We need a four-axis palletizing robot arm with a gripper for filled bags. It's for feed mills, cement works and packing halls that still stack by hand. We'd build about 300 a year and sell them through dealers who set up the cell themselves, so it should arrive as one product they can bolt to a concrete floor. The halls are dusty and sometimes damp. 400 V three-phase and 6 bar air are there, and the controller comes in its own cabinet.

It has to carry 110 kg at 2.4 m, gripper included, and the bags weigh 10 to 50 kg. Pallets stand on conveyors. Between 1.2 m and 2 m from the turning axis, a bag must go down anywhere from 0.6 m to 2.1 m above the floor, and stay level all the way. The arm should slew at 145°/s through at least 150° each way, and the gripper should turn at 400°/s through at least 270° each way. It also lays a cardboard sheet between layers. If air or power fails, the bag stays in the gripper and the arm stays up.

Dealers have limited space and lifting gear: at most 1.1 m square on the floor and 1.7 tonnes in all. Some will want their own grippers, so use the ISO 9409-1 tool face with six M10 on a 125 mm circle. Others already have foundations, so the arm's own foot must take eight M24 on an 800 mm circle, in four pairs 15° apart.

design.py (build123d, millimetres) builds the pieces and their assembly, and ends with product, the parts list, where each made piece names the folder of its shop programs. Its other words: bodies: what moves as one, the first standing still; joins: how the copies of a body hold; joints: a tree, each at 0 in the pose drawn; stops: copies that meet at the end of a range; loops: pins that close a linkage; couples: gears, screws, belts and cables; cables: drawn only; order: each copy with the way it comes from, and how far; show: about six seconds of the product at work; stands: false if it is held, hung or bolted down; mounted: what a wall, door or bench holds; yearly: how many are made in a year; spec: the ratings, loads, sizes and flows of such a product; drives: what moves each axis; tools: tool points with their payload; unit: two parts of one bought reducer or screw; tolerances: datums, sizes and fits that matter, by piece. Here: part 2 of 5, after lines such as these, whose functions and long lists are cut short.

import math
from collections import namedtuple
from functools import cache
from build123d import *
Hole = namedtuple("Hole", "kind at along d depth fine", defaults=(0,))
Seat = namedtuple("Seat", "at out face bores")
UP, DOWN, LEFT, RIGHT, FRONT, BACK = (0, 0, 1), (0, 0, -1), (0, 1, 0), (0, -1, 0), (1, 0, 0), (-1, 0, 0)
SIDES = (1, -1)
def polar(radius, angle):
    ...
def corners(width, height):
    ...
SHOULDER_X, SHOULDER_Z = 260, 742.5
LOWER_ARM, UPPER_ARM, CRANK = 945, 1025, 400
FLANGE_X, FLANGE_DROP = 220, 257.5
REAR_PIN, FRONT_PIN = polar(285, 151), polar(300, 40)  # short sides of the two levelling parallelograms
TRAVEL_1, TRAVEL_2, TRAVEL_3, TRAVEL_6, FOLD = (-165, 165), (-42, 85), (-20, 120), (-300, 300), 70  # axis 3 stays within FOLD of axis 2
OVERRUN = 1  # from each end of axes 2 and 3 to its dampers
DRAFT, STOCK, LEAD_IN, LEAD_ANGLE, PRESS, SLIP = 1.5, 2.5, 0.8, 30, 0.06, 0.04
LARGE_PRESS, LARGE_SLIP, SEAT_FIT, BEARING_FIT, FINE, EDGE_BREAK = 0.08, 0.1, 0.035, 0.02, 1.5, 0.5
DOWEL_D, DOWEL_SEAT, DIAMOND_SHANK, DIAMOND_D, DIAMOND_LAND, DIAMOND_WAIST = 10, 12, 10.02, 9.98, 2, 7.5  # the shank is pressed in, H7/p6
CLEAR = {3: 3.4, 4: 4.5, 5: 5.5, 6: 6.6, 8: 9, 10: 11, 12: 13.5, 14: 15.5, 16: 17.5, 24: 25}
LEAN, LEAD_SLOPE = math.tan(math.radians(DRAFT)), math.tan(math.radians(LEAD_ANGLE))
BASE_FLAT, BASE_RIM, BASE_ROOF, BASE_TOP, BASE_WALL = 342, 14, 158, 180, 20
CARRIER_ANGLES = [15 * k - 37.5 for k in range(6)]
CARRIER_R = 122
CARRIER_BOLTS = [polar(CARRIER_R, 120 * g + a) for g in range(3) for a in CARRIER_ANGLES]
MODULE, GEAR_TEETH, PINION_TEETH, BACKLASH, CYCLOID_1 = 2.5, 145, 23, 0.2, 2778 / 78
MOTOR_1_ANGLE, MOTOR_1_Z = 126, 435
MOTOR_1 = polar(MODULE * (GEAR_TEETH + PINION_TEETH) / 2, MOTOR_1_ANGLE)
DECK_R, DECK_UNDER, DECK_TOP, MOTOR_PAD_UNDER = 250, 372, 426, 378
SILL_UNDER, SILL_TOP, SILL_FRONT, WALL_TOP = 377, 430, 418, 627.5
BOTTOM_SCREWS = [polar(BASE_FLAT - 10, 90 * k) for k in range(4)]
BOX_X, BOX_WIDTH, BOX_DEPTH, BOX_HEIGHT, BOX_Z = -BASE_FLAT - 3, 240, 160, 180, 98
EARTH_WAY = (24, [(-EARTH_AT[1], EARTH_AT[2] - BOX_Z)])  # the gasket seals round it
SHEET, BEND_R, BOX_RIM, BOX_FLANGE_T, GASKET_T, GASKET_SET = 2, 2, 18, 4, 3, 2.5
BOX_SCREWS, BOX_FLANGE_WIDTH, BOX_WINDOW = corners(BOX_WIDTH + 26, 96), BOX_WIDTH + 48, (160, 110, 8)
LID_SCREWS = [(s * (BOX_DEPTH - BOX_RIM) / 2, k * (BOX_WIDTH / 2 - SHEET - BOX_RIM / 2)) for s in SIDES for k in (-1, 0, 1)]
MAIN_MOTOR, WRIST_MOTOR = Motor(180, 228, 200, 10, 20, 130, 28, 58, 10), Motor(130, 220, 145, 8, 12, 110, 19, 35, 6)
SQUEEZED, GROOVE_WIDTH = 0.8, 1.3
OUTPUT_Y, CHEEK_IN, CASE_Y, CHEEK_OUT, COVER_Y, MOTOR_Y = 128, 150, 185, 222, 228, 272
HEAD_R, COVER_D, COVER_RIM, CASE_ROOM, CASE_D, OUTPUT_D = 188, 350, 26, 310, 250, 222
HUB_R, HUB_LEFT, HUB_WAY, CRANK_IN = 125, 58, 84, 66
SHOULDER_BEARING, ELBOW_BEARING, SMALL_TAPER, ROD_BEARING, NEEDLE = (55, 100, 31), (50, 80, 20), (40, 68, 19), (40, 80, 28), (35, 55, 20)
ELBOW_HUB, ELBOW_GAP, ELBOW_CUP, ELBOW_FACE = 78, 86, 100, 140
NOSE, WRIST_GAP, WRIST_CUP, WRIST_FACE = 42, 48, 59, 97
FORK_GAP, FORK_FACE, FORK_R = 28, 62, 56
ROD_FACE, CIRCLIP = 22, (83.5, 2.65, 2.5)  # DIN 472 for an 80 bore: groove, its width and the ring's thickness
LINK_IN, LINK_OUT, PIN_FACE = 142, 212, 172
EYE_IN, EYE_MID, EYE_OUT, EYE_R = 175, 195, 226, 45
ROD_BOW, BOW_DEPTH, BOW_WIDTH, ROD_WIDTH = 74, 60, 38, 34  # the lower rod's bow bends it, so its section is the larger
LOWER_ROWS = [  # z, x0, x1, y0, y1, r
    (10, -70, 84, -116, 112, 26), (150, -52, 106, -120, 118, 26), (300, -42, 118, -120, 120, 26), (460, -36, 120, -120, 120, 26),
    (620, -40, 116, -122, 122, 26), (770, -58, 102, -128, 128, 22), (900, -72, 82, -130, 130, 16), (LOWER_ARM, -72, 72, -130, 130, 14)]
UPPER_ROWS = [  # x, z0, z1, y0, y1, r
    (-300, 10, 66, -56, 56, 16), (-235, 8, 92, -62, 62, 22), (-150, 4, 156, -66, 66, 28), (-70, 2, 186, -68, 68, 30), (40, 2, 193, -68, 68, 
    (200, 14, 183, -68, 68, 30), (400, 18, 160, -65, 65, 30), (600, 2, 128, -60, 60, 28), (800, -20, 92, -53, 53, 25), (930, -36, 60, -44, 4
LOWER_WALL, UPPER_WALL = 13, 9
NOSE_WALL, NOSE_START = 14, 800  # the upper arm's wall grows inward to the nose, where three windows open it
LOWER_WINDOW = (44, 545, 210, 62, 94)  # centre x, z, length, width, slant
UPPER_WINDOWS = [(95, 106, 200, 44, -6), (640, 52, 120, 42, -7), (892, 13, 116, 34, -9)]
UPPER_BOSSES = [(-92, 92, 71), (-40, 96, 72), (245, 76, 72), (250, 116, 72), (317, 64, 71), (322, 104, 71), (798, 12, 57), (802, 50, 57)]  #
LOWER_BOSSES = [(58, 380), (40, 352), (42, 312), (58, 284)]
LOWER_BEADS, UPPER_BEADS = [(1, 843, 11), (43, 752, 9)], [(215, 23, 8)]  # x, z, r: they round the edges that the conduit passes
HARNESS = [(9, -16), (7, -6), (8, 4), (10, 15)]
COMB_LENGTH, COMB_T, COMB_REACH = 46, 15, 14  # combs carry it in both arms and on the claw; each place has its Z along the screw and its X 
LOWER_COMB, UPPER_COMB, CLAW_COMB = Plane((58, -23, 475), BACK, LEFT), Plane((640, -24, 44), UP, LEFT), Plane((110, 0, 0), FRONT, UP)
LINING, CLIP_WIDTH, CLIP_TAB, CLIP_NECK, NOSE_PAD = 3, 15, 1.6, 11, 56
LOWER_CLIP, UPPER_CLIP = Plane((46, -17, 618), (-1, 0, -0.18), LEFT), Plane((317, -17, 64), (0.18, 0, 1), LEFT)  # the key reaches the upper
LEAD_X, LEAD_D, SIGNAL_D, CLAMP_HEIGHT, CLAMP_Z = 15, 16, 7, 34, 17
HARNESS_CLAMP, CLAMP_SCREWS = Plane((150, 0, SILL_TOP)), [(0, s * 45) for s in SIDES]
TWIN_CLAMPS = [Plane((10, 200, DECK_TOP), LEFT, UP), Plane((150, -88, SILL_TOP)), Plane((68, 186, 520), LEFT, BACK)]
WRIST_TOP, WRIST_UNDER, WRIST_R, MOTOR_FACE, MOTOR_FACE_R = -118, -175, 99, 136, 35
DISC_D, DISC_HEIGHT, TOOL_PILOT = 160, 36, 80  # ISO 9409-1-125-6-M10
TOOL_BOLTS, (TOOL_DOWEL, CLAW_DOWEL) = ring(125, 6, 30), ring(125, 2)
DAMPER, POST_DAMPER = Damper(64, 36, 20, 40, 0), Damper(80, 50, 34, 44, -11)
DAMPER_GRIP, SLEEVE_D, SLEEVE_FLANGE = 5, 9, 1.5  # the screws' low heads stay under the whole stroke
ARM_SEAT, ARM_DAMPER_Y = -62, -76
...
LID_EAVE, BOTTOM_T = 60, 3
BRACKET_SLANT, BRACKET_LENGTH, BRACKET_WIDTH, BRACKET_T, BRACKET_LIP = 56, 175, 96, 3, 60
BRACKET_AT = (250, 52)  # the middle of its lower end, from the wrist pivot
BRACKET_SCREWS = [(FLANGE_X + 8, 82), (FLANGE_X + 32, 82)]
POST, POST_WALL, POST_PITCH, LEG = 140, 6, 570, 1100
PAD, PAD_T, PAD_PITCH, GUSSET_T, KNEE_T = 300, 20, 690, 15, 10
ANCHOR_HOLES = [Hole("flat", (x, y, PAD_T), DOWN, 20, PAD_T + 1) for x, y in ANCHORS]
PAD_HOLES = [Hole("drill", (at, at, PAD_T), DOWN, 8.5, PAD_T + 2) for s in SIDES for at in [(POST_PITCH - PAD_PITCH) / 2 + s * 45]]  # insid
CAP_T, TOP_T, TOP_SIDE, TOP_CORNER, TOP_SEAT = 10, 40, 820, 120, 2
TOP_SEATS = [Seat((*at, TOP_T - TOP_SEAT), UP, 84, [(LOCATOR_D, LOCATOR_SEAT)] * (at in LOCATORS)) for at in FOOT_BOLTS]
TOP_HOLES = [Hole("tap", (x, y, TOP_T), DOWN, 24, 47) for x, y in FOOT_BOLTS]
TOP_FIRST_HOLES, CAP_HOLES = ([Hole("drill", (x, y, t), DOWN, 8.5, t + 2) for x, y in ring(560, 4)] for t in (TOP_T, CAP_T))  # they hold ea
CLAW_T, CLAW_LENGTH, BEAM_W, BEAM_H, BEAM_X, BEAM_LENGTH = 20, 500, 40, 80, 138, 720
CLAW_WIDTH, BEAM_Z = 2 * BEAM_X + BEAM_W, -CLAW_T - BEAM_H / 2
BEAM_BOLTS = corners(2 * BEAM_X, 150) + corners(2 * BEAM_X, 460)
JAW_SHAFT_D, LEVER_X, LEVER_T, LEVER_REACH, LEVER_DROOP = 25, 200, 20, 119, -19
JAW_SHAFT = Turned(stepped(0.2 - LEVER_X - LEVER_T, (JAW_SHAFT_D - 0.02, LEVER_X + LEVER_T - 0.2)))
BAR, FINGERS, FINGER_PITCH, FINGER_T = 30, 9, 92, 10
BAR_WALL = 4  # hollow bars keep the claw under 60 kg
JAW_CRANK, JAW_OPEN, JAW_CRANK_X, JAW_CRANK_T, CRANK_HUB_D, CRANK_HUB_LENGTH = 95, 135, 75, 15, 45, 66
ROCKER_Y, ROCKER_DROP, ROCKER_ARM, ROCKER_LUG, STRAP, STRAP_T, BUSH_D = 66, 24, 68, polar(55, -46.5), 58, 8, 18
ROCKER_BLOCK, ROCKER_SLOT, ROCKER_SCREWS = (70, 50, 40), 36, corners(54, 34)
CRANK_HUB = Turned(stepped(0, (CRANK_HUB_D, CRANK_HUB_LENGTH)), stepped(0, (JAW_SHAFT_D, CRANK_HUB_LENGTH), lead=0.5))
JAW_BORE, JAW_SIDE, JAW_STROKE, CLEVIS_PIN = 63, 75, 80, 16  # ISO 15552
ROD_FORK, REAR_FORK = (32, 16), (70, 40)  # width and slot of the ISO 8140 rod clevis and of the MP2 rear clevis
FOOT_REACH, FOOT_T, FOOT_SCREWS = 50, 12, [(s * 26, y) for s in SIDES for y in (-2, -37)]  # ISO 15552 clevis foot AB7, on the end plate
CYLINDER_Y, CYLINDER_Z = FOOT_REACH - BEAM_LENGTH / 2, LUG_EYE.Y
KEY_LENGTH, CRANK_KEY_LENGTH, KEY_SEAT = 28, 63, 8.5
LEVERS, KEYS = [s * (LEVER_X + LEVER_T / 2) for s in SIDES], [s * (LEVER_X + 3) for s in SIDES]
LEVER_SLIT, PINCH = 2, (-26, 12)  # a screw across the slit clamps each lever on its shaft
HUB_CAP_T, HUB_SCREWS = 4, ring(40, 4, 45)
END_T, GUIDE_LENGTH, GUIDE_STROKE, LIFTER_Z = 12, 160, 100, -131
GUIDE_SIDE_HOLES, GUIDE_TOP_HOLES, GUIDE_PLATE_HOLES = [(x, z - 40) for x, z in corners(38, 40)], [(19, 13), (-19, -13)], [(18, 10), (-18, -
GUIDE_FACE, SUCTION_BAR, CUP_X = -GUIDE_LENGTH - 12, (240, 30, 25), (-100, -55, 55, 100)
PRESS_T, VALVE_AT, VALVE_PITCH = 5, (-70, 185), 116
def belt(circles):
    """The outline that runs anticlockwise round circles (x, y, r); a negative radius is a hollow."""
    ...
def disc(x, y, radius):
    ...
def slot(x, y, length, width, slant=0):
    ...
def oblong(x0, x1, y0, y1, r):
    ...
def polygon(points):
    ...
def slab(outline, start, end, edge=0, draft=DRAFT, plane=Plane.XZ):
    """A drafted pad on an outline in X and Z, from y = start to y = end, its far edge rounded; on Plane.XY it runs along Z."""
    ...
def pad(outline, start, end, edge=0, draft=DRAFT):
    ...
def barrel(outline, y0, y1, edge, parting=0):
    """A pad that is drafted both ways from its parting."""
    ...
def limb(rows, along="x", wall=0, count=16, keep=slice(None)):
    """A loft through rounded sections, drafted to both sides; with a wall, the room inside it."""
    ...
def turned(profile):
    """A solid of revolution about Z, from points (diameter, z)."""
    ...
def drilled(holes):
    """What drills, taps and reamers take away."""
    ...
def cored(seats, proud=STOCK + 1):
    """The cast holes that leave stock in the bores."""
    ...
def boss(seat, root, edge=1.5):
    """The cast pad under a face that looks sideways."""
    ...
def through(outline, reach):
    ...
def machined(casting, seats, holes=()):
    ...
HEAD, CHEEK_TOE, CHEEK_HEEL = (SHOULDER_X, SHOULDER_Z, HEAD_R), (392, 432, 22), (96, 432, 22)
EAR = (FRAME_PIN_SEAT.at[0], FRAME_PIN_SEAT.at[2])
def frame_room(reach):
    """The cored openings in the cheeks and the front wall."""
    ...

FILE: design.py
@cache
def frame_skin():
    with BuildPart() as frame:
        # deck, with the pad of the axis 1 motor
        add(pad(disc(0, 0, DECK_R), DECK_UNDER - STOCK, DECK_TOP, 8))
        add(pad(disc(*MOTOR_1, 79), DECK_UNDER - STOCK, DECK_UNDER + 20))
        with Locations(Pos(*MOTOR_1) * Rot(0, 0, MOTOR_1_ANGLE)):
            add(pad(oblong(-95, 95, -95, 95, 26), MOTOR_PAD_UNDER, MOTOR_1_Z - 2, 2))
            add(pad(oblong(-89, 89, -89, 89, 35), MOTOR_1_Z - 4, MOTOR_1_Z + STOCK))
        # sill under the cheeks, its underside rising to both sides
        sill = belt([(CHEEK_OUT - 4, SILL_TOP - 8, 8), (4 - CHEEK_OUT, SILL_TOP - 8, 8), (4 - CHEEK_OUT, 413, 8), (-110, SILL_UNDER + 20, 20), (110, SILL_UNDER + 20, 20), (CHEEK_OUT - 4, 413, 8)])
        beam = Solid.extrude(Plane.YZ.offset(40) * sill, (SILL_FRONT - 40, 0, 0))
        add(beam.fillet(5, beam.edges().filter_by(Axis.X, reverse=True)))
        # cheeks; the right one runs out into the ear of the levelling rod
        add(slab(belt([HEAD, CHEEK_HEEL, CHEEK_TOE]), CHEEK_IN, CHEEK_OUT, 9))
        add(slab(belt([HEAD, (66, 806, 22), (-180, 640, -254), CHEEK_HEEL, CHEEK_TOE]), -CHEEK_IN, -CHEEK_OUT, 9))
        add(barrel(belt([(SHOULDER_X, SHOULDER_Z, HEAD_R - 5), (*EAR, 52), (-176, 620, -256), (110, 560, 28)]), -168, -138, 6, -CHEEK_IN))
        add(boss(FRAME_PIN_SEAT, 20))
        add(slab(belt([(408, 884, 26), (350, 850, 26), (400, 790, 26)]), -CHEEK_IN, -190, 8))  # lifting lug
        add(through(disc(410, 888, 10), 200), mode=Mode.SUBTRACT)
        add(slab(disc(410, 824, 14), -CHEEK_IN - 2, -134, 2))  # boss under the lug
        add([boss(seat, 12) for seat in SHOULDER_SEATS])
        add([slab(disc(x, z, 16), s * (CHEEK_OUT - 4), s * LOAD_FACE, 0, 10) for s in SIDES for x, z in LOAD_HOLES])
        split(bisect_by=Plane.XY.offset(SHOULDER_Z + HEAD_R - 1), keep=Keep.BOTTOM)  # it stands upside down on three flats to be faced
        # pockets in the cheeks' inner faces and in the deck
        pocket = belt([(112, 450, 16), (376, 450, 16), (394, 586, 16), (SHOULDER_X, SHOULDER_Z, -174), (112, 606, 16)])
        add([slab(pocket, s * (CHEEK_IN - 15), s * 196, 8, 2) for s in SIDES], mode=Mode.SUBTRACT)
        add(pad(belt([(225, -112, 22), (225, 112, 22), (30, 112, 22), (-165, -30, 30), (-115, -112, 22)]), SILL_TOP + 1, POCKET_FLOOR, 8, 5), mode=Mode.SUBTRACT)
        add(pad(disc(0, 0, COLLAR_D / 2), POCKET_FLOOR - 2, COLLAR_TOP, 3))
        # front wall, lower on the left where the crank's dog passes
        with BuildPart():
            add(through(belt([(408, SILL_TOP - 6, 4), (426, WALL_TOP - 4, 4), (390, WALL_TOP - 4, 4), (386, SILL_TOP - 6, 4)]), 200))
            outline = belt([(190, 410, 8), (190, 551, 8), (124, 575, -16), (96, WALL_TOP + 6, 8), (-190, WALL_TOP + 6, 8), (-190, 410, 8)])
            extrude(Plane.YZ.offset(370) * outline, 80, dir=FRONT, mode=Mode.INTERSECT)
        # stop lug of axis 2 on the ear, and stop post of axis 3
        with Locations(Pos(SHOULDER_X, 0, SHOULDER_Z) * Rot(0, TRAVEL_2[0] - OVERRUN, 0)):
            add(slab(oblong(ARM_SEAT - DAMPER.height - 36, ARM_SEAT - DAMPER.height, 160, 292, 8), -140, ARM_DAMPER_Y + 14, 4, 0))
        add(STOP_POST * slab(oblong(129, 208, -POST_HALF, POST_HALF, 4), 170, 97, 3, 0))
        add(STOP_POST * slab(oblong(165, 214, -POST_HALF - 6, POST_HALF + 6, 6), 200, CHEEK_IN + 2, 3, 0))
        # pads of the cable clamps
        add(HARNESS_CLAMP * pad(oblong(-16, 16, -118, 62, 6), -30, 0, 2))
        add(TWIN_CLAMPS[2] * pad(oblong(-16, 16, -30, 30, 6), -10, 0, 2))
    return frame.part


@cache
def cast_frame():
    ways = [pad(disc(0, 0, TUBE_WAY / 2), 360, 445, draft=0), pad(disc(*MOTOR_1, PINION_WAY / 2), 360, 445, draft=0)]
    return frame_skin().cut(*frame_room(240), *ways).cut(*cored([*SHOULDER_SEATS, *DECK_SEATS, FRAME_PIN_SEAT]))


def make_frame():
    return machined(cast_frame(), [*SHOULDER_SEATS, *DECK_SEATS, COLLAR_SEAT, FRAME_PIN_SEAT], DECK_PIN_HOLES + FRAME_HOLES + FRAME_FIRST_HOLES)


def fold_pads(back, wall=0, rim=0):
    """The pads under the fold's dampers; with a wall and a rim, the hollows behind them."""
    length, width = (half - rim for half in FOLD_PAD)
    return [barrel(oblong(FOLD_SEAT - LEAN * FOLD_Y + wall, back, z - length, z + length, 7), -width, width, 4) for z in FOLD_LEVELS]


@cache
def lower_arm_skin():
    with BuildPart() as arm:
        add(limb(LOWER_ROWS, "z"))
        add(slab(disc(0, 0, HUB_R + 16), 135, HUB_LEFT - 5, 8), mode=Mode.SUBTRACT)  # room for the crank
        add(barrel(disc(0, 0, 92), -100, HUB_LEFT - 3, 8))
        add(Plane.XZ * turned([(0, 40), (176, 40), (190, 80), (2 * HUB_R - 10, 98), (2 * HUB_R, 104), (2 * HUB_R - 2, OUTPUT_Y + 4 + STOCK), (0, OUTPUT_Y + 4 + STOCK)]))
        add(barrel(disc(0, LOWER_ARM, 75), -132, 132, 12))
        add([boss(seat, 16) for seat in LOWER_SEATS[1:]])
        add([slab(disc(x, z, 12), s * 112, s * 124, 2) for s in SIDES for x, z in LOWER_BOSSES])
        add(slab(disc(*ARM_ZERO, 12), -112, -124, 2))
        add(slab(oblong(ARM_SEAT + LEAN * ARM_DAMPER_Y, -24, 152, 298, 7), 0, -100, 4))  # blocks for the dampers
        add(fold_pads(-30))
    return arm.part


def elbow_gap(reach=0):
    """The room between the elbow's cheeks, scooped in front and behind for the folded upper arm."""
    gap = through(belt([(150 + reach, 1030 + reach, 10), (-90 - reach, 1030 + reach, 10), (-90 - reach, 720, 10), (-82, 720, 10),
                        (-8, 824, -30), (2, 824, -30), (140, 612, 10), (150 + reach, 612, 10)]), ELBOW_GAP)
    floor = Plane((80, 0, 711), LEFT, (-0.38, 0, 0.925))
    return gap.fuse(floor * pad(disc(0, -240, 250) & oblong(-80, 80, -14, 14, 1), -125, 160, draft=0))


def hub_recess(reach=30):
    """The oval hollow in the front of the lower arm's hub."""
    hollow = Solid.extrude(Plane.YZ.offset(78) * slot(0, 22, 104, 54, 90), (reach, 0, 0))
    return hollow.fillet(8, hollow.faces().sort_by(Axis.X)[0].edges())


def comb_lug(plane):
    """It stands out from the arm's wall behind a window."""
    return plane * pad(oblong(-70, 10, -11, 11, 9), 0, -16, 3)


@cache
def lower_arm_room(reach=126):
    with BuildPart() as room:
        add(limb(LOWER_ROWS, "z", LOWER_WALL, keep=slice(2, 15)))
        add(through(polygon([(130, 530), (130, 900), (-22, 900)]), 140), mode=Mode.SUBTRACT)
        add(through(polygon([(-66, 690), (-10, 900), (-90, 900)]), 140), mode=Mode.SUBTRACT)
        add(through(oblong(-100, 100, 835, 950, 5), 140), mode=Mode.SUBTRACT)
        add(through(disc(0, 0, HUB_R + 26), 140), mode=Mode.SUBTRACT)
        add(barrel(belt([(0, 0, 72), (30, 190, 52), (-108, 82, -60)]), -96, -22, 14, -50))  # the hub is hollow behind its flange
        add(barrel(oblong(-34, 80, 84, 200, 16), -40, 36, 10))
        add(fold_pads(0, FOLD_WALL, LOWER_WALL - 1))
        x, z, length, width, slant = LOWER_WINDOW
        add(through(Pos(x, z) * Rot(0, 0, slant) * oblong(-length / 2, length / 2, -width / 2, width / 2, 20), reach))
        add(through(slot(32, 808, 160, 112, 24) & oblong(4, 130, 720, 900, 5), 34))  # the harness leaves toward the upper arm, between round beads
        add([through(disc(*bead), 60) for bead in LOWER_BEADS], mode=Mode.SUBTRACT)
        with Locations(Rot(0, -22, 0)):
            add(pad(oblong(-44, 44, -78, -26, 6), -40, 20 - reach, draft=0))  # and enters under the hub
            add([through(disc(s * 44, -68, 10), 90) for s in SIDES], mode=Mode.SUBTRACT)
        add([comb_lug(LOWER_COMB), comb_lug(LOWER_CLIP)], mode=Mode.SUBTRACT)
    return room.part


@cache
def cast_lower_arm():
    return lower_arm_skin().cut(elbow_gap(), hub_recess()).cut(lower_arm_room()).cut(through(disc(0, 0, HUB_WAY / 2), 140)).cut(*cored(LOWER_SEATS))


def make_lower_arm():
    return machined(cast_lower_arm(), LOWER_SEATS, LOWER_HOLES + LOWER_SIDE_HOLES)


def fork_gap(way, reach=0):
    """The slot for the parallel rod's eye; the rod leaves it upward (1) or downward (-1)."""
    circles = [(-62 - reach, -72 - reach, 8), (52, -72 - reach, 8), (68, -28, -8), (215, 48, 8), (215, 70 + reach, 8), (-62 - reach, 70 + reach, 8)]
    return through(belt([(x - CRANK, way * z, r) for x, z, r in circles][::way]), FORK_GAP)


@cache
def upper_arm_skin():
    with BuildPart() as arm:
        add(limb(UPPER_ROWS, count=24))
        add(barrel(belt([(0, 0, ELBOW_HUB_R), (150, -120, -126), (270, 36, 14), (0, 50, 14), (-262, 42, 14), (-262, 26, 14), (-118, -64, -70)]), -74, 74, 9))  # hub with side ribs
        add(barrel(belt([(-CRANK, 0, FORK_R), (-310, -44, -44), (-262, 22, 16), (-262, 56, 16)]), -59, 59, 9))  # tail
        add(barrel(disc(UPPER_ARM, 0, 45), -39, 39, 6))
        add(barrel(oblong(964, 1016, 20, NOSE_PAD, 5), -24, 30, 3))  # pad for the harness's clip
        add([boss(seat, 14) for seat in UPPER_SEATS])
        add([slab(disc(x, z, 14), s * (y - 12), s * y, 2) for s in SIDES for x, z, y in UPPER_BOSSES])
        add(barrel(oblong(-295, -215, 50, 98, 7), -54, 54, 4))  # stepped lug on the tail
        add([barrel(oblong(x - 13, x + 13, 85, 118, 6), -47, 47, 4) for x in (-274, -236)])
        add([slab(slot(-236, 34, 56, 12, -4), s * 75, s * 69, 2, 8) for s in SIDES], mode=Mode.SUBTRACT)
    return arm.part


@cache
def upper_arm_room(reach=76):
    added = [NOSE_WALL - UPPER_WALL if x >= NOSE_START else 0 for x, *_ in UPPER_ROWS]
    rows = [(x, z0 + t, z1 - t, y0 + t, y1 - t, r) for (x, z0, z1, y0, y1, r), t in zip(UPPER_ROWS, added)]
    with BuildPart() as room:
        add(limb(rows, wall=UPPER_WALL, count=24, keep=slice(3, 23)))
        add(through(disc(0, 0, ELBOW_HUB_R - 6), 80), mode=Mode.SUBTRACT)
        add(through(belt([(-334, 30, 16), (-118, 66, 44)]), 42))  # the core runs out through the fork
        add(through(oblong(-345, -280, -12, 34, 6), FORK_GAP + 4))
        add([through(slot(*window), reach) for window in UPPER_WINDOWS])
        add(pad(oblong(-26, 215, -34, 34, 14), 10 - reach, 50, draft=0) - through(disc(0, 0, ELBOW_HUB_R - 6), 80))  # the harness enters from below, round the hub
        add([through(disc(*bead), 36) for bead in UPPER_BEADS], mode=Mode.SUBTRACT)
        add(pad(oblong(874, 962, -28, 22, 20), 20, reach + 10, draft=0))  # and leaves toward the wrist
        add([comb_lug(UPPER_COMB), comb_lug(UPPER_CLIP)], mode=Mode.SUBTRACT)
    return room.part


def upper_arm_ways():
    """The cored holes between the seats of the elbow's and the wrist's shafts."""
    return [through(disc(0, 0, 19), 60), through(disc(UPPER_ARM, 0, 14), 30)]


@cache
def cast_upper_arm():
    return upper_arm_skin().cut(upper_arm_room()).cut(fork_gap(-1), *upper_arm_ways()).cut(*cored(UPPER_SEATS))


def make_upper_arm():
    return machined(cast_upper_arm(), UPPER_SEATS, UPPER_HOLES + UPPER_SIDE_HOLES)


CRANK_PARTING = 84
CRANK_ROWS = [(-395, -50, 48, -55, 55, 12), (-320, -72, 36, -54, 60, 14), (-260, -88, 20, -20, 84, 16), (-200, -100, 2, 40, 112, 16),
              (-140, -106, -6, 63, 127, 14), (-110, -106, 20, 70, 130, 14), (-50, -106, 20, 75, 130, 14)]  # x, z0, z1, y0, y1, r
CRANK_THROAT = (*polar(148, 176), 25)  # x, z, r: the neck runs round into the hub, clear of the folded lower arm
DOG_ANGLES = {1: POST_ANGLE + TRAVEL_3[1] + OVERRUN, -1: POST_ANGLE + TRAVEL_3[0] - OVERRUN}


def dog_outline(side, circles):
    """Circles (radius, distance behind the striking face, r) of the dog that meets the post's front (1) or back (-1)."""
    face = POST_HALF + POST_DAMPER.height
    return Rot(0, 0, DOG_ANGLES[side]) * belt([(u, side * (face + t), r) for u, t, r in circles][::side])


@cache
def crank_skin():
    with BuildPart() as crank:
        add(limb(CRANK_ROWS, count=12))
        add(slab(disc(*CRANK_THROAT), 140, 40), mode=Mode.SUBTRACT)
        add(barrel(disc(0, 0, HUB_R), CRANK_IN + 2, OUTPUT_Y + 4 + STOCK, 2, CRANK_PARTING))
        add(barrel(disc(-CRANK, 0, FORK_R), -59, 59, 9))
        add(pad(belt([(-305, 8, 26), (-215, 66, 16)]), -115, -26, 8, 3), mode=Mode.SUBTRACT)
        add(slab(disc(*CRANK_ZERO, 13), 100, 122, 2))
        # stop dogs, on roots round the hub; the front one passes beside the lower arm
        for side, inner, (u, t) in ((1, DOG_IN, (42, 76)), (-1, CRANK_PARTING, (92, 46))):
            lip, round_hub = 6 - LEAN * max(DOG_OUT - POST_DAMPER.width - inner, 0), [(0, -POST_HALF - POST_DAMPER.height, -129)] * (side > 0)
            add(slab(dog_outline(side, [(122, lip, 6), (199, lip, 6), (190, 26, 6), (u, t, 6), *round_hub]), inner, DOG_OUT, 3))
            root = dog_outline(side, [(90, 7, 6), (190, 7, 6), (u - 1, t - 3, 6), (u - 10, t - 22, 6)]) & disc(0, 0, 137)
            add(barrel(root, CRANK_IN + 6, OUTPUT_Y + 3, 0, CRANK_PARTING))
        add(slab(disc(0, 0, HUB_R - 14), CRANK_IN, CRANK_PARTING, 6, 5), mode=Mode.SUBTRACT)
        add([boss(seat, 20) for seat in CRANK_SEATS[1:]])
    return crank.part


@cache
def cast_crank():
    return crank_skin().cut(fork_gap(1)).cut(*cored(CRANK_SEATS[2:])).cut(through(disc(0, 0, 30 - STOCK), 140))


def make_crank():
    return machined(cast_crank(), CRANK_SEATS, CRANK_HOLES + CRANK_EYES)


@cache
def parallel_rod_skin():
    with BuildPart() as rod:
        outline = belt([(0, 0, 52), (105, -124, -100), (LOWER_ARM / 2, 870, 900), (LOWER_ARM - 105, -124, -100),
                        (LOWER_ARM, 0, 52), (LOWER_ARM - 105, 124, -100), (LOWER_ARM / 2, -870, 900), (105, 124, -100)])
        add(barrel(outline, -18, 18, 13))
        add([barrel(disc(x, 0, 49), -20, ROD_FACE + STOCK, 2) for x in (0, LOWER_ARM)])
    return rod.part


def parallel_rod_ways():
    return [through(disc(x, 0, 35), 40) for x in (0, LOWER_ARM)]


def make_parallel_rod():
    grooves = [slab(disc(x, 0, CIRCLIP[0] / 2), ROD_BEARING[2] / 2, ROD_BEARING[2] / 2 + CIRCLIP[1], draft=0) for x in (0, LOWER_ARM)]
    return machined(parallel_rod_skin().cut(*parallel_rod_ways(), *grooves), PARALLEL_SEATS, PARALLEL_HOLES)


@cache
def levelling_rod_skin(length, bow):
    """An I-section rod with two eyes; the lower one is cranked by `bow` to pass over the shoulder."""
    if bow:
        half, under, over = BOW_WIDTH / 2, [(92, -44, -52), (226, bow - BOW_DEPTH / 2 - 140, -140)], [(206, bow + BOW_DEPTH / 2 - 150, 150), (36, 98, -52)]
    else:
        half, under, over = ROD_WIDTH / 2, [(92, -102, -80)], [(92, 102, -80)]
    far = lambda circles: [(length - x, z, r) for x, z, r in reversed(circles)]
    with BuildPart() as rod:
        add(barrel(belt([(0, 0, EYE_R - 2), *under, *far(under), (length, 0, EYE_R - 2), *far(over), *over]), -half, half, 7))
        add([slab(slot(length / 2, bow, length - (440 if bow else 220), 22), s * (half + 1), s * 8, 3, 12) for s in SIDES], mode=Mode.SUBTRACT)
        add([barrel(disc(x, 0, EYE_R), EYE_MID - EYE_OUT - STOCK, EYE_MID - EYE_IN + STOCK, 4) for x in (0, length)])
    return rod.part


def make_lower_rod():
    return machined(levelling_rod_skin(LOWER_ARM, ROD_BOW), rod_seats(LOWER_ARM), LOWER_ROD_HOLES)


def make_upper_rod():
    return machined(levelling_rod_skin(UPPER_ARM, 0), rod_seats(UPPER_ARM), UPPER_ROD_HOLES)


LINK_PARTING = -156
LINK_HOLES = [Hole("drill", (x, -170, z), LEFT, 8.5, 30) for x, z in ((-90, 105), (95, 135))]  # they hold the casting while it is bored


@cache
def link_skin():
    with BuildPart() as link:
        add(barrel(belt([(0, 0, 44), (*FRONT_PIN, 30), (*REAR_PIN, 30)]), -169, -145, 6, LINK_PARTING))
        pockets = [belt([(-24, 52, 12), (-24, 150, 12), (-176, 128, 12)]), belt([(24, 62, 12), (158, 176, 12), (24, 157, 12)])]
        add([slab(p, a, b, 3, 10) for p in pockets for a, b in ((-170, -161), (-144, -151))], mode=Mode.SUBTRACT)
        add(barrel(disc(0, 0, 50), -LINK_OUT - STOCK, STOCK - LINK_IN, 4, LINK_PARTING))
        add([barrel(disc(x, z, 40), -PIN_FACE - STOCK, -120, 5, LINK_PARTING) for x, z in (REAR_PIN, FRONT_PIN)])
    return link.part


def make_link():
    return machined(link_skin(), LINK_SEATS, LINK_HOLES)


@cache
def wrist_skin():
    with BuildPart() as wrist:
        add(Pos(FLANGE_X, 0) * turned([(0, WRIST_UNDER - STOCK), (2 * WRIST_R, WRIST_UNDER - STOCK), (2 * WRIST_R, -140), (2 * WRIST_R - 6, -137), (2 * WRIST_R - 6, -134),
                                       (2 * WRIST_R - 1, -132), (2 * WRIST_R - 1, -128), (2 * WRIST_R - 8, -124), (174, WRIST_TOP - 2), (0, WRIST_TOP - 2)]))
        add(Pos(FLANGE_X, 0) * pad(centred(WRIST_MOTOR.side + 2, WRIST_MOTOR.side + 2, 32), WRIST_TOP - 4, WRIST_TOP + STOCK))
        cheek = belt([(0, 0, 52), (128, -128, 34), (196, -146, 14), (160, -60, -56)])
        add([barrel(cheek, s * WRIST_GAP, s * (WRIST_FACE - 5), 8, s * 60) for s in SIDES])
        add(through(belt([(72, -80, 9), (128, -150, 9), (140, -132, 9)]), 60))  # web between the cheeks
        add(barrel(belt([(0, 0, 44), (132, -126, 26), (236, -136, 16), (*FRONT_PIN, 40)]), -WRIST_FACE + 3, -70, 7, -80))  # wall up to the rod's pin
        add(slab(disc(*FRONT_PIN, 37), -82, -PIN_FACE - STOCK, 3))
        add(slab(belt([(226, -110, 11), (FRONT_PIN[0], 170, 11)]), -82, -112, 5, 4))  # rib
        add([boss(seat, 14) for seat in WRIST_SEATS[:2]])
    return wrist.part

@cache
def cast_wrist_housing():
    return wrist_skin().cut(*cored(WRIST_SEATS[:4])).cut(pad(disc(FLANGE_X, 0, WRIST_MOTOR.spigot / 2 - STOCK), -170, -110, draft=0))


def make_wrist_housing():
    motor_face = Pos(FLANGE_X, 0) * pad(centred(MOTOR_FACE, MOTOR_FACE, MOTOR_FACE_R), WRIST_TOP, WRIST_TOP + 8, draft=0)
    motor_mouth = Seat((FLANGE_X, 0, WRIST_TOP), UP, 0, [(WRIST_MOTOR.spigot, 6)])
    return machined(cast_wrist_housing().cut(motor_face), [*WRIST_SEATS, motor_mouth], WRIST_HOLES + WRIST_FIRST_HOLES)


# ======================================================================== turned pieces
def revolved(shape, holes=()):
    ends = [(0, shape.outside[-1][1]), (0, shape.outside[0][1])]
    with BuildPart() as piece:
        with BuildSketch(Plane.XZ):
            Polygon(*[(d / 2, z) for d, z in [*shape.outside, *(shape.inside[::-1] or ends)]], align=None)
        revolve(axis=Axis.Z)
    return machined(piece.part, (), holes)


def make_elbow_shaft():
    return revolved(ELBOW_SHAFT)


def make_link_shaft():
    return revolved(LINK_SHAFT)


def make_wrist_shaft():
    return revolved(WRIST_SHAFT)


def make_rod_pin():
    return revolved(ROD_PIN)


def make_support_washer():
    return revolved(SUPPORT_WASHER)


def make_fork_shaft():
    return revolved(FORK_SHAFT, FORK_SHAFT_HOLES)


def make_fork_sleeve():
    return revolved(FORK_SLEEVE)


def make_journal():
    return revolved(JOURNAL)


def make_inner_spacer():
    return revolved(INNER_SPACER)


def make_cable_tube():
    return revolved(CABLE_TUBE)


def make_stop_pin():
    return revolved(STOP_PIN)


def make_guide_sleeve():
    return revolved(GUIDE_SLEEVE)


def make_elbow_cap():
    return revolved(ELBOW_CAP)


def make_adapter():
    return revolved(ADAPTER, ADAPTER_HOLES)


def make_turning_disc():
    return revolved(DISC, [*DISC_HOLES, *DISC_PIN_HOLES, *DISC_RING_SEATS, DISC_DRAIN])


def sleeve(bore, outside, start, end):
    return turned([(bore, start), (outside, start), (outside, end), (bore, end)])


def make_shoulder_cover():
    with BuildPart() as cover:
        add(revolved(COVER, COVER_HOLES))
        add(sleeve(COVER_GROOVE[0], CASE_ROOM + 2, *COVER_GROOVE[1:]), mode=Mode.SUBTRACT)
    return cover.part


def gear_outline(teeth):
    """Involute teeth of 20 degrees, the first one on +X."""
    pitch = MODULE * teeth / 2
    base, root, tip = pitch * math.cos(math.radians(20)), pitch - 1.25 * MODULE, pitch + MODULE
    involute = lambda r: math.tan(math.acos(base / r)) - math.acos(base / r)
    half = lambda r: math.degrees((math.pi * MODULE / 2 - BACKLASH) / (2 * pitch) + involute(pitch) - involute(max(r, base)))
    edges = []
    for k in range(teeth):
        at = lambda r, s, k=k: (*polar(r, 360 * k / teeth + s * half(r)), 0)
        edges += [Edge.make_three_point_arc(at(root, -1), at(pitch, -1), at(tip, -1)), Edge.make_line(at(tip, -1), at(tip, 1)),
                  Edge.make_three_point_arc(at(tip, 1), at(pitch, 1), at(root, 1)), Edge.make_line(at(root, 1), at(root, -1, k + 1))]
    return Face(Wire(edges))


def keyway(bore, start, end, width=KEY_W, depth=KEYWAY):
    return Solid.make_box(bore / 2 + depth, width, end - start, Plane((0, -width / 2, start)))


def make_pinion():  # it runs at 16 m/s, and comes ground from the reducer's maker
    with BuildPart() as pinion:
        add(revolved(PINION))
        extrude(gear_outline(PINION_TEETH), PINION_LENGTH, dir=UP, mode=Mode.INTERSECT)
        add(keyway(MAIN_MOTOR.shaft, 0, PINION_LENGTH), mode=Mode.SUBTRACT)
    return pinion.part


# ======================================================================== sheet
def plate(outline, thickness, *holes):
    """A flat piece with groups of round holes (diameter, centres)."""
    with BuildPart() as piece:
        with BuildSketch():
            add(outline)
            for d, centres in holes:
                with Locations(*centres):
                    Circle(d / 2, mode=Mode.SUBTRACT)
        extrude(amount=thickness)
    return piece.part


def edges_broken(blank):
    with BuildPart() as piece:
        add(blank)
        chamfer(piece.edges().filter_by(Plane.XY), EDGE_BREAK)
    return piece.part


def flange(turn, start, width, height, t, r, way=1):
    """A square bend and its leg, on the edge of a web that lies on z = 0; the bend begins `start` from the middle."""
    axis_z = t + r if way > 0 else -r
    bend = Solid.revolve(polygon([(start, y, z) for y, z in ((-width / 2, 0), (width / 2, 0), (width / 2, t), (-width / 2, t))]), 90, Axis((start, 0, axis_z), (0, -way, 0)))
    leg = Solid.make_box(t, width, height - t - r, Plane((start + r, -width / 2, axis_z if way > 0 else t - height)))
    return Rot(0, 0, turn) * bend.fuse(leg)


BOX_WEB = BOX_WIDTH / 2 - SHEET - BEND_R


def centred(width, height, r):
    return oblong(-width / 2, width / 2, -height / 2, height / 2, r)


def make_box_trough():
    with BuildPart() as trough:
        Box(BOX_DEPTH, 2 * BOX_WEB, SHEET, align=(Align.CENTER, Align.CENTER, Align.MIN))
        add([flange(turn, BOX_WEB, BOX_DEPTH, BOX_HEIGHT, SHEET, BEND_R) for turn in (90, 270)])
        with Locations(*STANDOFFS):
            Cylinder(2.1, 3 * SHEET, mode=Mode.SUBTRACT)
    return trough.part


def windowed(outline, window, thickness, *holes):
    with BuildPart() as piece:
        add(plate(outline, thickness, *holes))
        extrude(window, thickness, dir=UP, mode=Mode.SUBTRACT)
    return piece.part


def make_box_flange():
    return windowed(centred(BOX_FLANGE_WIDTH, BOX_HEIGHT, 4), Pos(*ENTRY_AT) * centred(*ENTRY_CUTOUT), BOX_FLANGE_T, (CLEAR[6], BOX_SCREWS), (CLINCH[5][0], ENTRY_SCREWS), EARTH_WAY)


def make_box_gasket():
    return windowed(centred(BOX_FLANGE_WIDTH, BOX_HEIGHT - 28, 4), centred(*BOX_WINDOW), GASKET_T, (CLEAR[6], BOX_SCREWS), EARTH_WAY)


def box_mouth():
    return centred(BOX_DEPTH - 2 * BOX_RIM, BOX_WIDTH - 2 * (SHEET + BOX_RIM), 4)


def make_box_rim():
    return windowed(centred(BOX_DEPTH, BOX_WIDTH - 2 * SHEET, 0.5), box_mouth(), SHEET, (CLINCH[5][0], LID_SCREWS))


def make_lid_gasket():
    return windowed(centred(BOX_DEPTH + 2 * SHEET, BOX_WIDTH, 2), box_mouth(), GASKET_T, (CLEAR[5], LID_SCREWS))


def make_box_lid():
    return plate(oblong(-BOX_DEPTH / 2 - LID_EAVE, BOX_DEPTH / 2 + 10, -BOX_WIDTH / 2 - 6, BOX_WIDTH / 2 + 6, 8), SHEET, (CLEAR[5], LID_SCREWS))


def make_connector_plate():
    return windowed(centred(BOX_WIDTH, BOX_HEIGHT, 1), Pos(*PLUGS["power"]) * centred(*POWER_CUTOUT), SHEET,
                    (CLINCH[4][0], POWER_SCREWS), (CLINCH[5][0], PLUG_SCREWS), (27, list(PLUGS.values())[1:]), (BUTTON_D + 0.3, BUTTONS))


def make_washer_plate():
    with BuildPart() as washer:
        with BuildSketch():
            SlotArc(Edge.make_circle(CARRIER_R, start_angle=CARRIER_ANGLES[0], end_angle=CARRIER_ANGLES[-1]), 32)
            with Locations(*CARRIER_BOLTS[:6]):
                Circle(CLEAR[16] / 2, mode=Mode.SUBTRACT)
        extrude(amount=WASHER_T)
    return washer.part


def damper_pad(size):
    floor = DAMPER_GRIP - SLEEVE_FLANGE + 0.5
    with BuildPart() as damper:
        add(pad(centred(size.length, size.width, 6), 0, size.height, 2))
        with Locations(*damper_screws(size)):
            add(turned([(0, 0), (SLEEVE_D - 0.3, 0), (SLEEVE_D - 0.1, floor), (13.4, floor), (14, size.height), (0, size.height)]), mode=Mode.SUBTRACT)
    return damper.part


def make_damper():
    return damper_pad(DAMPER)


def make_post_damper():
    return damper_pad(POST_DAMPER)


def make_bottom_plate():
    outline = belt([(*tuple(Vector(BASE_FLAT - 14, s * 126).rotate(Axis.Z, 90 * k))[:2], 14) for k in range(4) for s in (-1, 1)])
    return plate(outline, BOTTOM_T, (CLEAR[6], BOTTOM_SCREWS))


BRACKET_PLANE = Plane((BRACKET_AT[0], WRIST_MOTOR.side / 2 + 3 + BRACKET_T, BRACKET_AT[1]), (polar(1, BRACKET_SLANT)[0], 0, polar(1, BRACKET_SLANT)[1]), RIGHT)
BRACKET_HOLES = [tuple(BRACKET_PLANE.to_local_coords(Vector(x, 0, z)))[:2] for x, z in BRACKET_SCREWS]
GROMMET_D, GROMMET_Z = 28, 36
BRACKET_CLIP = Plane((12, 104, 0), (*polar(1, 26), 0), DOWN)  # on an ear that holds the harness outside the upper arm's width


def bracket_web():
    x, y, _ = BRACKET_CLIP.origin
    with BuildSketch() as web:
        Rectangle(BRACKET_LENGTH, BRACKET_WIDTH, align=(Align.MIN, Align.CENTER))
        add(belt([(x, y, x), (x + 4, 0, x + 4)]))
        with Locations(*BRACKET_HOLES):
            Circle(CLEAR[6] / 2, mode=Mode.SUBTRACT)
        with Locations((x, y)):
            Circle(CLINCH[5][0] / 2, mode=Mode.SUBTRACT)
    return web.sketch


def make_hose_bracket():
    with BuildPart() as bracket:
        extrude(bracket_web(), BRACKET_T)
        add(flange(0, BRACKET_LENGTH, BRACKET_WIDTH, BRACKET_LIP, BRACKET_T, BRACKET_T))
        with Locations((BRACKET_LENGTH, 0, GROMMET_Z)):
            Cylinder(GROMMET_D / 2, 20, rotation=(0, 90, 0), mode=Mode.SUBTRACT)
    return bracket.part


COMB_HOLE = Hole("drill", (0, COMB_LENGTH, COMB_T / 2), RIGHT, SLEEVE_D + 0.2, COMB_LENGTH + 2)


def cable_comb_blank():
    """Each cable is pushed through a throat into its hole."""
    with BuildPart() as comb:
        with BuildSketch():
            add(oblong(-8, COMB_REACH + 7, 0, COMB_LENGTH, 1))
            for d, lane in HARNESS:
                with Locations((COMB_REACH, COMB_LENGTH / 2 + lane)):
                    Circle(d / 2 + 0.1, mode=Mode.SUBTRACT)
                    Rectangle(10, d - 1.5, align=(Align.MIN, Align.CENTER), mode=Mode.SUBTRACT)
        extrude(amount=COMB_T)
    return comb.part


def make_cable_comb():
    return machined(cable_comb_blank(), (), [COMB_HOLE])


def circuit_board(width):
    half = BOARD_LENGTH / 2
    return plate(polygon([(-half, -width / 2), (half, -width / 2), (half, width / 2), (-half, width / 2)]), BOARD_T, (3.2, board_holes(width)))


def make_measuring_board():
    return circuit_board(MEASURING_BOARD[1])


def make_brake_board():
    return circuit_board(BRAKE_BOARD[1])


# ======================================================================== pedestal
def box_section(length):
    with BuildPart() as tube:
        with BuildSketch():
            RectangleRounded(POST, POST, 1.5 * POST_WALL)
            RectangleRounded(POST - 2 * POST_WALL, POST - 2 * POST_WALL, 0.5 * POST_WALL, mode=Mode.SUBTRACT)
        extrude(amount=length)
        add(drilled([VENT]), mode=Mode.SUBTRACT)
    return tube.part


VENT = Hole("drill", (POST / 2, 0, 60), BACK, 6, POST_WALL + 2)  # lets the air out while welding


def make_leg():
    return box_section(LEG)


def make_rail():
    return box_section(POST_PITCH - POST)


def foot_plate_blank():
    return plate(centred(PAD, PAD, 10), PAD_T)


def make_foot_plate():
    return machined(edges_broken(foot_plate_blank()), (), ANCHOR_HOLES + PAD_HOLES)


def make_foot_gusset():
    return plate(polygon([(0, 0), (130, 0), (130, 25), (30, 220), (0, 220)]), GUSSET_T)


def make_knee_gusset():
    return plate(polygon([(0, 0), (0, -300), (15, -300), (150, -15), (150, 0)]), KNEE_T)


def cap_plate_blank():
    return plate(centred(POST_PITCH + POST + 16, POST_PITCH + POST + 16, 12), CAP_T, (480, [(0, 0)]))


def make_cap_plate():
    return machined(edges_broken(cap_plate_blank()), (), CAP_HOLES)


def top_plate_blank():
    half = TOP_SIDE / 2
    outline = polygon([Vector(half, s * (half - TOP_CORNER)).rotate(Axis.Z, 90 * k) for k in range(4) for s in (-1, 1)])
    return plate(outline, TOP_T, (440, [(0, 0)]))


def make_top_plate():
    return machined(edges_broken(top_plate_blank()), TOP_SEATS, TOP_HOLES + TOP_FIRST_HOLES)


# ======================================================================== claw
CLAW_SEAT = Seat((0, 0, CLAW_T), UP, 0, [(TOOL_PILOT, PILOT_DEPTH)])
VALVE_SCREWS = [(VALVE_AT[0] + s * VALVE_PITCH / 2, VALVE_AT[1]) for s in SIDES]
CLAW_HOLES = [Hole(kind, (x, y, CLAW_T), DOWN, d, CLAW_T + 4) for kind, d, centres in (
    ("drill", 18, TOOL_BOLTS), ("ream", DOWEL_D, [CLAW_DOWEL]), ("drill", CLEAR[6], [(-y, x) for x, y in GUIDE_TOP_HOLES]),
    ("drill", CLEAR[8], BEAM_BOLTS), ("tap", 10, ADAPTER_BOLTS), ("tap", 6, VALVE_SCREWS),
    ("tap", 6, [(s * (JAW_CRANK_X + x), s * (ROCKER_Y + y)) for s in SIDES for x, y in ROCKER_SCREWS])) for x, y in centres]


def claw_plate_blank():
    with BuildPart() as blank:
        with BuildSketch():
            RectangleRounded(CLAW_WIDTH, CLAW_LENGTH - 10, 12)
            with Locations((53, 162), (-53, -162)):
                RectangleRounded(110, 130, 20, mode=Mode.SUBTRACT)  # they save weight and let the hoses down
            with Locations(*[(s * VALVE_AT[0], s * 177) for s in SIDES]):
                RectangleRounded(80, 100, 20, mode=Mode.SUBTRACT)
        extrude(amount=CLAW_T)
    return blank.part


def make_claw_plate():
    return machined(edges_broken(claw_plate_blank()), [CLAW_SEAT], CLAW_HOLES)


def beam_section():
    """The outline of a 40 x 80 profile with six 8 mm T-slots."""
    groove = [(0, -4), (-4, -4), (-4, -10), (-7, -10), (-12, -5), (-12, 5), (-7, 10), (-4, 10), (-4, 4), (0, 4)]
    points = []
    for turn, reach, half, centres in ((0, BEAM_W / 2, BEAM_H / 2, (-20, 20)), (90, BEAM_H / 2, BEAM_W / 2, (0,))):
        run = [(reach, 2 - half), *((reach + x, c + y) for c in centres for x, y in groove), (reach, half - 2)]
        points += [(-y, x) if turn else (x, y) for x, y in run]
    return points + [(-x, -y) for x, y in points]


BEAM_VOID = [(0, -11), (6, -10), (15, -3), (15, 3), (6, 10), (0, 11), (-6, 10), (-15, 3), (-15, -3), (-6, -10)]
BEAM_HOLES = [Hole("tap", (0, y, s * BEAM_LENGTH / 2), (0, 0, -s), 8, 22) for s in SIDES for y in (-20, 20)]


def make_beam():
    with BuildPart() as beam:
        with BuildSketch():
            Polygon(*beam_section(), align=None)
            Polygon(*BEAM_VOID, align=None, mode=Mode.SUBTRACT)
        extrude(amount=BEAM_LENGTH / 2, both=True)
        add(drilled(BEAM_HOLES), mode=Mode.SUBTRACT)
    return beam.part


END_SCREWS, LIFTER_SCREWS = corners(2 * BEAM_X, 40), [(x, LIFTER_Z - BEAM_Z + z) for x, z in GUIDE_SIDE_HOLES]


def end_plate_blank():
    x, y = CLAW_WIDTH / 2 - 5, BEAM_H / 2 - 5
    outline = belt([(x, y, 5), (-x, y, 5), (-x, -y, 5), (-70, -64, -24), (-36, -154, 10), (36, -154, 10), (70, -64, -24), (x, -y, 5)])
    return plate(outline, END_T, (40, [(0, 0)]))


def make_end_plate():
    return machined(edges_broken(end_plate_blank()), (), END_HOLES)


END_HOLES = [*(Hole("drill", (x, y, END_T), DOWN, CLEAR[8], END_T + 2) for x, y in END_SCREWS), *(Hole("tap", (x, y, END_T), DOWN, 6, END_T + 3) for x, y in LIFTER_SCREWS),
             *(Hole("tap", (JAW_CRANK_X + x, CYLINDER_Z - BEAM_Z - y, END_T), DOWN, 8, END_T + 3) for x, y in FOOT_SCREWS)]
JAW_SHAFT_HOLES = [Hole("tap", (0, 0, s * JAW_SHAFT.outside[-1][1]), (0, 0, -s), 8, 19) for s in SIDES]


def make_jaw_shaft():
    with BuildPart() as shaft:
        add(revolved(JAW_SHAFT, JAW_SHAFT_HOLES))
        with BuildSketch(Plane((KEY_SEAT, 0, 0), UP, FRONT)):
            with Locations(*[(z, 0) for z in KEYS]):
                SlotOverall(KEY_LENGTH, KEY_W)
            with Locations((JAW_CRANK_X, 0)):
                SlotOverall(CRANK_KEY_LENGTH, KEY_W)
        extrude(amount=10, mode=Mode.SUBTRACT)
    return shaft.part


LEVER_HOLES = [Hole("ream", (0, 0, LEVER_T), DOWN, JAW_SHAFT_D, LEVER_T + 2), Hole("tap", (LEVER_REACH, 0, LEVER_T / 2), BACK, 10, 24),
               *(Hole("tap", (x, y, LEVER_T), DOWN, 5, 11) for x, y in HUB_SCREWS)]
PINCH_HOLES = [Hole(kind, (PINCH[0], y, LEVER_T / 2), RIGHT, d, depth) for kind, y, d, depth in (("flat", 37, 14, 37 - PINCH[1]), ("drill", PINCH[1], CLEAR[8], PINCH[1]), ("tap", 0, 8, 38))]


def lever_blank():
    with BuildPart() as lever:
        with BuildSketch():
            add(belt([(0, 0, 40), (LEVER_REACH + 4, -20, 4), (LEVER_REACH + 4, 20, 4)]))
            with Locations((LEVER_REACH + BAR / 2, 0)):
                Rectangle(BAR, BAR + 0.4, mode=Mode.SUBTRACT)
            with Locations((-30, 0)):
                Rectangle(38, LEVER_SLIT, mode=Mode.SUBTRACT)
        extrude(amount=LEVER_T)
    return lever.part


def make_jaw_lever():
    return machined(lever_blank().cut(keyway(JAW_SHAFT_D, 0, LEVER_T)), (), LEVER_HOLES + PINCH_HOLES)


CRANK_PIN = polar(JAW_CRANK, JAW_OPEN - LEVER_DROOP)  # from the keyway, which lies along the levers
JAW_CRANK_HOLES = [Hole("ream", (*CRANK_PIN, JAW_CRANK_T), DOWN, BUSH_D, JAW_CRANK_T + 2)]
HUB_SET_SCREW = Hole("tap", (0, -CRANK_HUB_D / 2, 10), LEFT, 6, 13)


def jaw_crank_blank():
    return plate(belt([(0, 0, 35), (*CRANK_PIN, 16)]), JAW_CRANK_T, (CRANK_HUB_D + 0.2, [(0, 0)]))


def make_jaw_crank():
    return machined(jaw_crank_blank(), (), JAW_CRANK_HOLES)


def make_crank_hub():
    return machined(revolved(CRANK_HUB).cut(keyway(JAW_SHAFT_D, 0, CRANK_HUB_LENGTH)), (), [HUB_SET_SCREW])


ROCKER_HOLES = [Hole("ream", (*at, JAW_CRANK_T), DOWN, BUSH_D, JAW_CRANK_T + 2) for at in ((0, 0), ROCKER_LUG, (ROCKER_ARM, 0))]
STRAP_HOLES = [Hole("ream", (x, 0, STRAP_T), DOWN, CLEVIS_PIN, STRAP_T + 2) for x in (0, STRAP)]
ROCKER_BLOCK_HOLES = [Hole("ream", (ROCKER_BLOCK[0] / 2, 0, ROCKER_DROP), BACK, CLEVIS_PIN, ROCKER_BLOCK[0] + 2),
                      *(Hole("drill", (x, y, 0), UP, CLEAR[6], ROCKER_BLOCK[2] + 2) for x, y in ROCKER_SCREWS)]


def rocker_blank():
    """Its back is hollow where the rod's clevis swings past."""
    return plate(belt([(0, 0, 15), (3, -32, -16), (*ROCKER_LUG, 15), (ROCKER_ARM, 0, 15)]), JAW_CRANK_T)


def make_rocker():
    return machined(rocker_blank(), (), ROCKER_HOLES)


def toggle_strap_blank():
    return plate(belt([(0, 0, 15), (STRAP, 0, 15)]), STRAP_T)


def make_toggle_strap():
    return machined(toggle_strap_blank(), (), STRAP_HOLES)


def make_rocker_block():
    with BuildPart() as block:
        Box(*ROCKER_BLOCK, align=(Align.CENTER, Align.CENTER, Align.MIN))
        with Locations((0, 0, ROCKER_BLOCK[2])):
            Box(ROD_FORK[1], ROCKER_BLOCK[1], 2 * ROCKER_SLOT, mode=Mode.SUBTRACT)
    return machined(block.part, (), ROCKER_BLOCK_HOLES)


def make_hub_cap():
    return plate(disc(0, 0, 27), HUB_CAP_T, (CLEAR[8], [(0, 0)]), (CLEAR[5], HUB_SCREWS))


BAR_LENGTH = FINGER_PITCH * (FINGERS - 1) + 40
# The screws' heads pass the outer wall and clamp the inner one to the levers
BAR_HOLES = [Hole("drill", (BAR / 2, 0, z), BACK, d, depth + 2) for z in LEVERS for d, depth in ((CLEAR[10], BAR), (17, BAR_WALL))]


def make_finger_bar():
    with BuildPart() as bar:
        with BuildSketch():
            RectangleRounded(BAR, BAR, 1.5 * BAR_WALL)
            RectangleRounded(BAR - 2 * BAR_WALL, BAR - 2 * BAR_WALL, 0.5 * BAR_WALL, mode=Mode.SUBTRACT)
        extrude(amount=BAR_LENGTH / 2, both=True)
        add(drilled(BAR_HOLES), mode=Mode.SUBTRACT)
    return bar.part


def make_finger():
    with BuildPart() as finger:
        with BuildSketch():
            add(belt([(134, 21, 3), (134, -21, 3), (160, -52, -22), (191, -198, 4), (180, -28, 19), (146, -4, 28)]))
            with Locations((LEVER_REACH + BAR / 2, 0)):
                Rectangle(BAR, BAR + 0.4, mode=Mode.SUBTRACT)
        extrude(amount=FINGER_T)
    return finger.part


PRESS_HOLES = [Hole("flat", (x, y, PRESS_T), DOWN, CLEAR[6], PRESS_T + 1) for x, y in GUIDE_PLATE_HOLES]


def press_plate_blank():
    return plate(centred(200, 560, 30), PRESS_T, (90, [(0, y) for y in (-205, -95, 95, 205)]))


def make_press_plate():
    return machined(edges_broken(press_plate_blank()), (), PRESS_HOLES)


GALLERY_ENDS = [Plane((s * SUCTION_BAR[0] / 2, 0, -11.5), LEFT, (s, 0, 0)) for s in SIDES]  # of the vacuum gallery
SUCTION_HOLES = [
    *[Hole(kind, tuple(p.origin), tuple(-p.z_dir), *size) for kind, *size in (("drill", 10.5, 120.5), ("tap", 12, 11, FINE)) for p in GALLERY_ENDS],
    *[Hole("drill", (x, y, 0), DOWN, CLEAR[6], 27) for x, y in GUIDE_PLATE_HOLES], *[Hole("tap", (x, 0, -SUCTION_BAR[2]), UP, 10, 13) for x in CUP_X]]


def make_suction_bar():
    with BuildPart() as bar:
        Box(*SUCTION_BAR, align=(Align.CENTER, Align.CENTER, Align.MAX))
    return machined(bar.part, (), SUCTION_HOLES)


# ======================================================================== bought parts
HEADS = {3: (5.5, 2.5), 4: (7, 3), 5: (8.5, 4), 6: (10, 5), 8: (13, 6), 10: (16, 8), 12: (18, 10), 14: (21, 12), 16: (24, 14)}  # ISO 4762 head and key


def socketed(profile, key, top, depth):
    with BuildPart() as screw:
        add(turned(profile))
        with BuildSketch(Plane.XY.offset(top)):
            RegularPolygon(key / 2, 6, major_radius=False)
        extrude(amount=-depth, mode=Mode.SUBTRACT)
    return screw.part


def shank(d, length):
    return [(0, -length), (d - 1, -length), (d, 0.5 - length), (d, 0)]


@cache
def cap_screw(d, length):
    head, key = HEADS[d]
    return socketed([*shank(d, length), (head, 0), (head, 0.9 * d), (head - 0.2 * d, d), (0, d)], key, d, 0.55 * d)


def button_screw(length):
    """ISO 7380, M6."""
    with BuildPart() as screw:
        add(socketed([*shank(6, length), (10.5, 0), (10.5, 3.3), (0, 3.3)], 4, 3.3, 2.1))
        fillet(screw.edges().filter_by(GeomType.CIRCLE).sort_by(Axis.Z)[-1], 2.7)
    return screw.part


def set_screw(d, length):
    return socketed([*shank(d, length), (0, 0)], d / 2, 0, min(d, length) / 2)


def make_oil_plug():
    return socketed([*shank(16, 12), (24, 0), (24, 5), (22, 6), (0, 6)], 8, 6, 6)


def make_foot_bolt():
    with BuildPart() as bolt:
        add(turned([*shank(24, 90), (0, 0)]))
        with BuildSketch():
            RegularPolygon(18, 6, major_radius=False)
        extrude(amount=15)
    return bolt.part


def dowel(d, length):
    return revolved(Turned(stepped(0, (d, length))))


def make_diamond_pin():  # its lands look along Y
    with BuildPart() as pin:
        add(revolved(Turned(stepped(0, (DIAMOND_SHANK, DOWEL_SEAT), (DIAMOND_D, 2 * DOWEL_SEAT)))))
        with BuildSketch(Plane.XY.offset(DOWEL_SEAT)):
            with PolarLocations(0, 2):
                Polygon((DIAMOND_LAND / 2, DOWEL_D / 2), (DIAMOND_WAIST / 2, 0), (DIAMOND_LAND / 2, -DOWEL_D / 2), (DOWEL_D, -DOWEL_D / 2), (DOWEL_D, DOWEL_D / 2), align=None)
        extrude(amount=DOWEL_SEAT, mode=Mode.SUBTRACT)
    return pin.part


def o_ring(bore, cord):
    return Solid.make_torus((bore + cord) / 2, cord / 2)


def gland_ring(gland):
    return o_ring(gland.bore, gland.cord)


def spigot_groove(gland):
    bore, cord, z, root = gland
    return sleeve(root, bore + 3 * cord, z - GROOVE_WIDTH * cord / 2, z + GROOVE_WIDTH * cord / 2)


def face_groove(gland):
    bore, cord, z, _ = gland
    return sleeve(bore + cord * (1 - GROOVE_WIDTH), bore + cord * (1 + GROOVE_WIDTH), z - cord, z + SQUEEZED * cord / 2)

def bearing_ring(size, outer):
    """One ring of a rolling bearing; the rollers and their cage are the raised band of the inner one."""
    bore, outside, width = size
    third = (outside - bore) / 3
    if outer:
        race = outside - 0.7 * third
        return turned([(outside - third, 0), *stepped(0, (outside, width)), (outside - third, width),
                       (outside - third, width - 3), (race, width - 3), (race, 3), (outside - third, 3)])
    band = outside - 0.7 * third - 0.06
    return turned([(bore + third, 0), (bore + third, 3.03), (band, 3.03), (band, width - 3.03), (bore + third, width - 3.03), (bore + third, width), *stepped(0, (bore, width), lead=1)[::-1]])


def lip_seal(shaft, outside, width):
    return turned([(shaft + 3, 0), (outside, 0), (outside + 0.7, 1), (outside + 0.7, width - 1), (outside, width), (outside - 4, width), (outside - 4, 1.5),
                   (shaft + 4, 1.5), (shaft + 2, width - 1), (shaft - 1.4, width - 2)])


def make_sealing_cap():
    return turned([(64, 0), (67, 0), (68.2, 1), (68.9, 4), (68.2, 7), (66, 8), (0, 8), (0, 6), (64, 6)])


LOCK_NUTS = {"KM10": (50, 70, 11), "KM8": (40, 58, 9), "KM7": (35, 52, 8)}


def lock_nut(size):
    thread, outside, height = LOCK_NUTS[size]
    with BuildPart() as nut:
        add(turned([(thread, 0), (outside - 9, 0), (outside, 2.5), (outside, height), (thread, height)]))
        with PolarLocations(outside / 2, 4):
            Box(5, 6, 3 * height, mode=Mode.SUBTRACT)
    return nut.part


def flanged_sleeve(length):  # the screw clamps steel, and the flange only nips the rubber or plastic
    return turned([(6.4, 0), (SLEEVE_D, 0), (SLEEVE_D, length - SLEEVE_FLANGE), (13, length - SLEEVE_FLANGE), (13, length), (6.4, length)])


def clinch_nut(d):
    hole, outside = CLINCH[d]
    return turned([(d, -0.9), (hole, -0.9), (hole, 0), (outside, 0), (outside, 2), (d, 2)])


def parallel_key(length):
    with BuildPart() as key:
        with BuildSketch(Plane((KEY_SEAT, 0, 0), UP, FRONT)):
            SlotOverall(length, KEY_W)
        extrude(amount=7)
    return key.part


# Servo motors: z = 0 is the flange's face
STATOR_Z, REAR_WALL_Z, BRAKE_Z, TERMINAL_Z = 22, 128, 146, 168
Plug = namedtuple("Plug", "d pitch nut gland length")  # round servo connectors
M23, M40, SOCKET_HEIGHT = Plug(23, 1, 26, 17, 34), Plug(40, 1.5, 46, 24, 60), 9
TERMINAL_BOX = (83, 12, 70, 100)  # on the wrist motor's side: centre x and y, bottom and top


def motor_sockets(motor):
    """The size and place of the power and the resolver socket; each has its Z toward the plug."""
    x, y, _, top = TERMINAL_BOX
    if motor == WRIST_MOTOR:
        return [(M23, Plane((x, y - s * LEAD_X, top))) for s in SIDES]
    return [(plug, Plane((across, motor.side / 2 + 6, motor.length - 32), FRONT, LEFT)) for plug, across in ((M40, -16), (M23, 24))]


def socket_key(plug, width):
    return Pos(plug.d / 2 - 2.5, 0) * pad(centred(4, width, 0.5), 0, SOCKET_HEIGHT, draft=0)


def motor_socket(plug):
    return turned([(0, -2), (plug.d, -2), (plug.d, SOCKET_HEIGHT), (plug.d - 4.8, SOCKET_HEIGHT), (plug.d - 4.8, 0), (0, 0)]).fuse(socket_key(plug, 2))


def motor_plug(size):
    d, _, nut, gland, length = size
    with BuildPart() as plug:
        add(turned([(0, 1), (d - 5, 1), (d - 5, SOCKET_HEIGHT), (d, SOCKET_HEIGHT), (d, 1.5), (nut, 1.5), (nut, 16), (d - 1, 18), (d - 1, 0.6 * length),
                    (gland + 3, 0.7 * length), (gland + 3, length - 2), (gland, length), (0, length)]))
        add(socket_key(size, 2.4), mode=Mode.SUBTRACT)
    return plug.part


def motor_bearing_size(motor):
    return motor.shaft + 7, motor.shaft + 39, 16
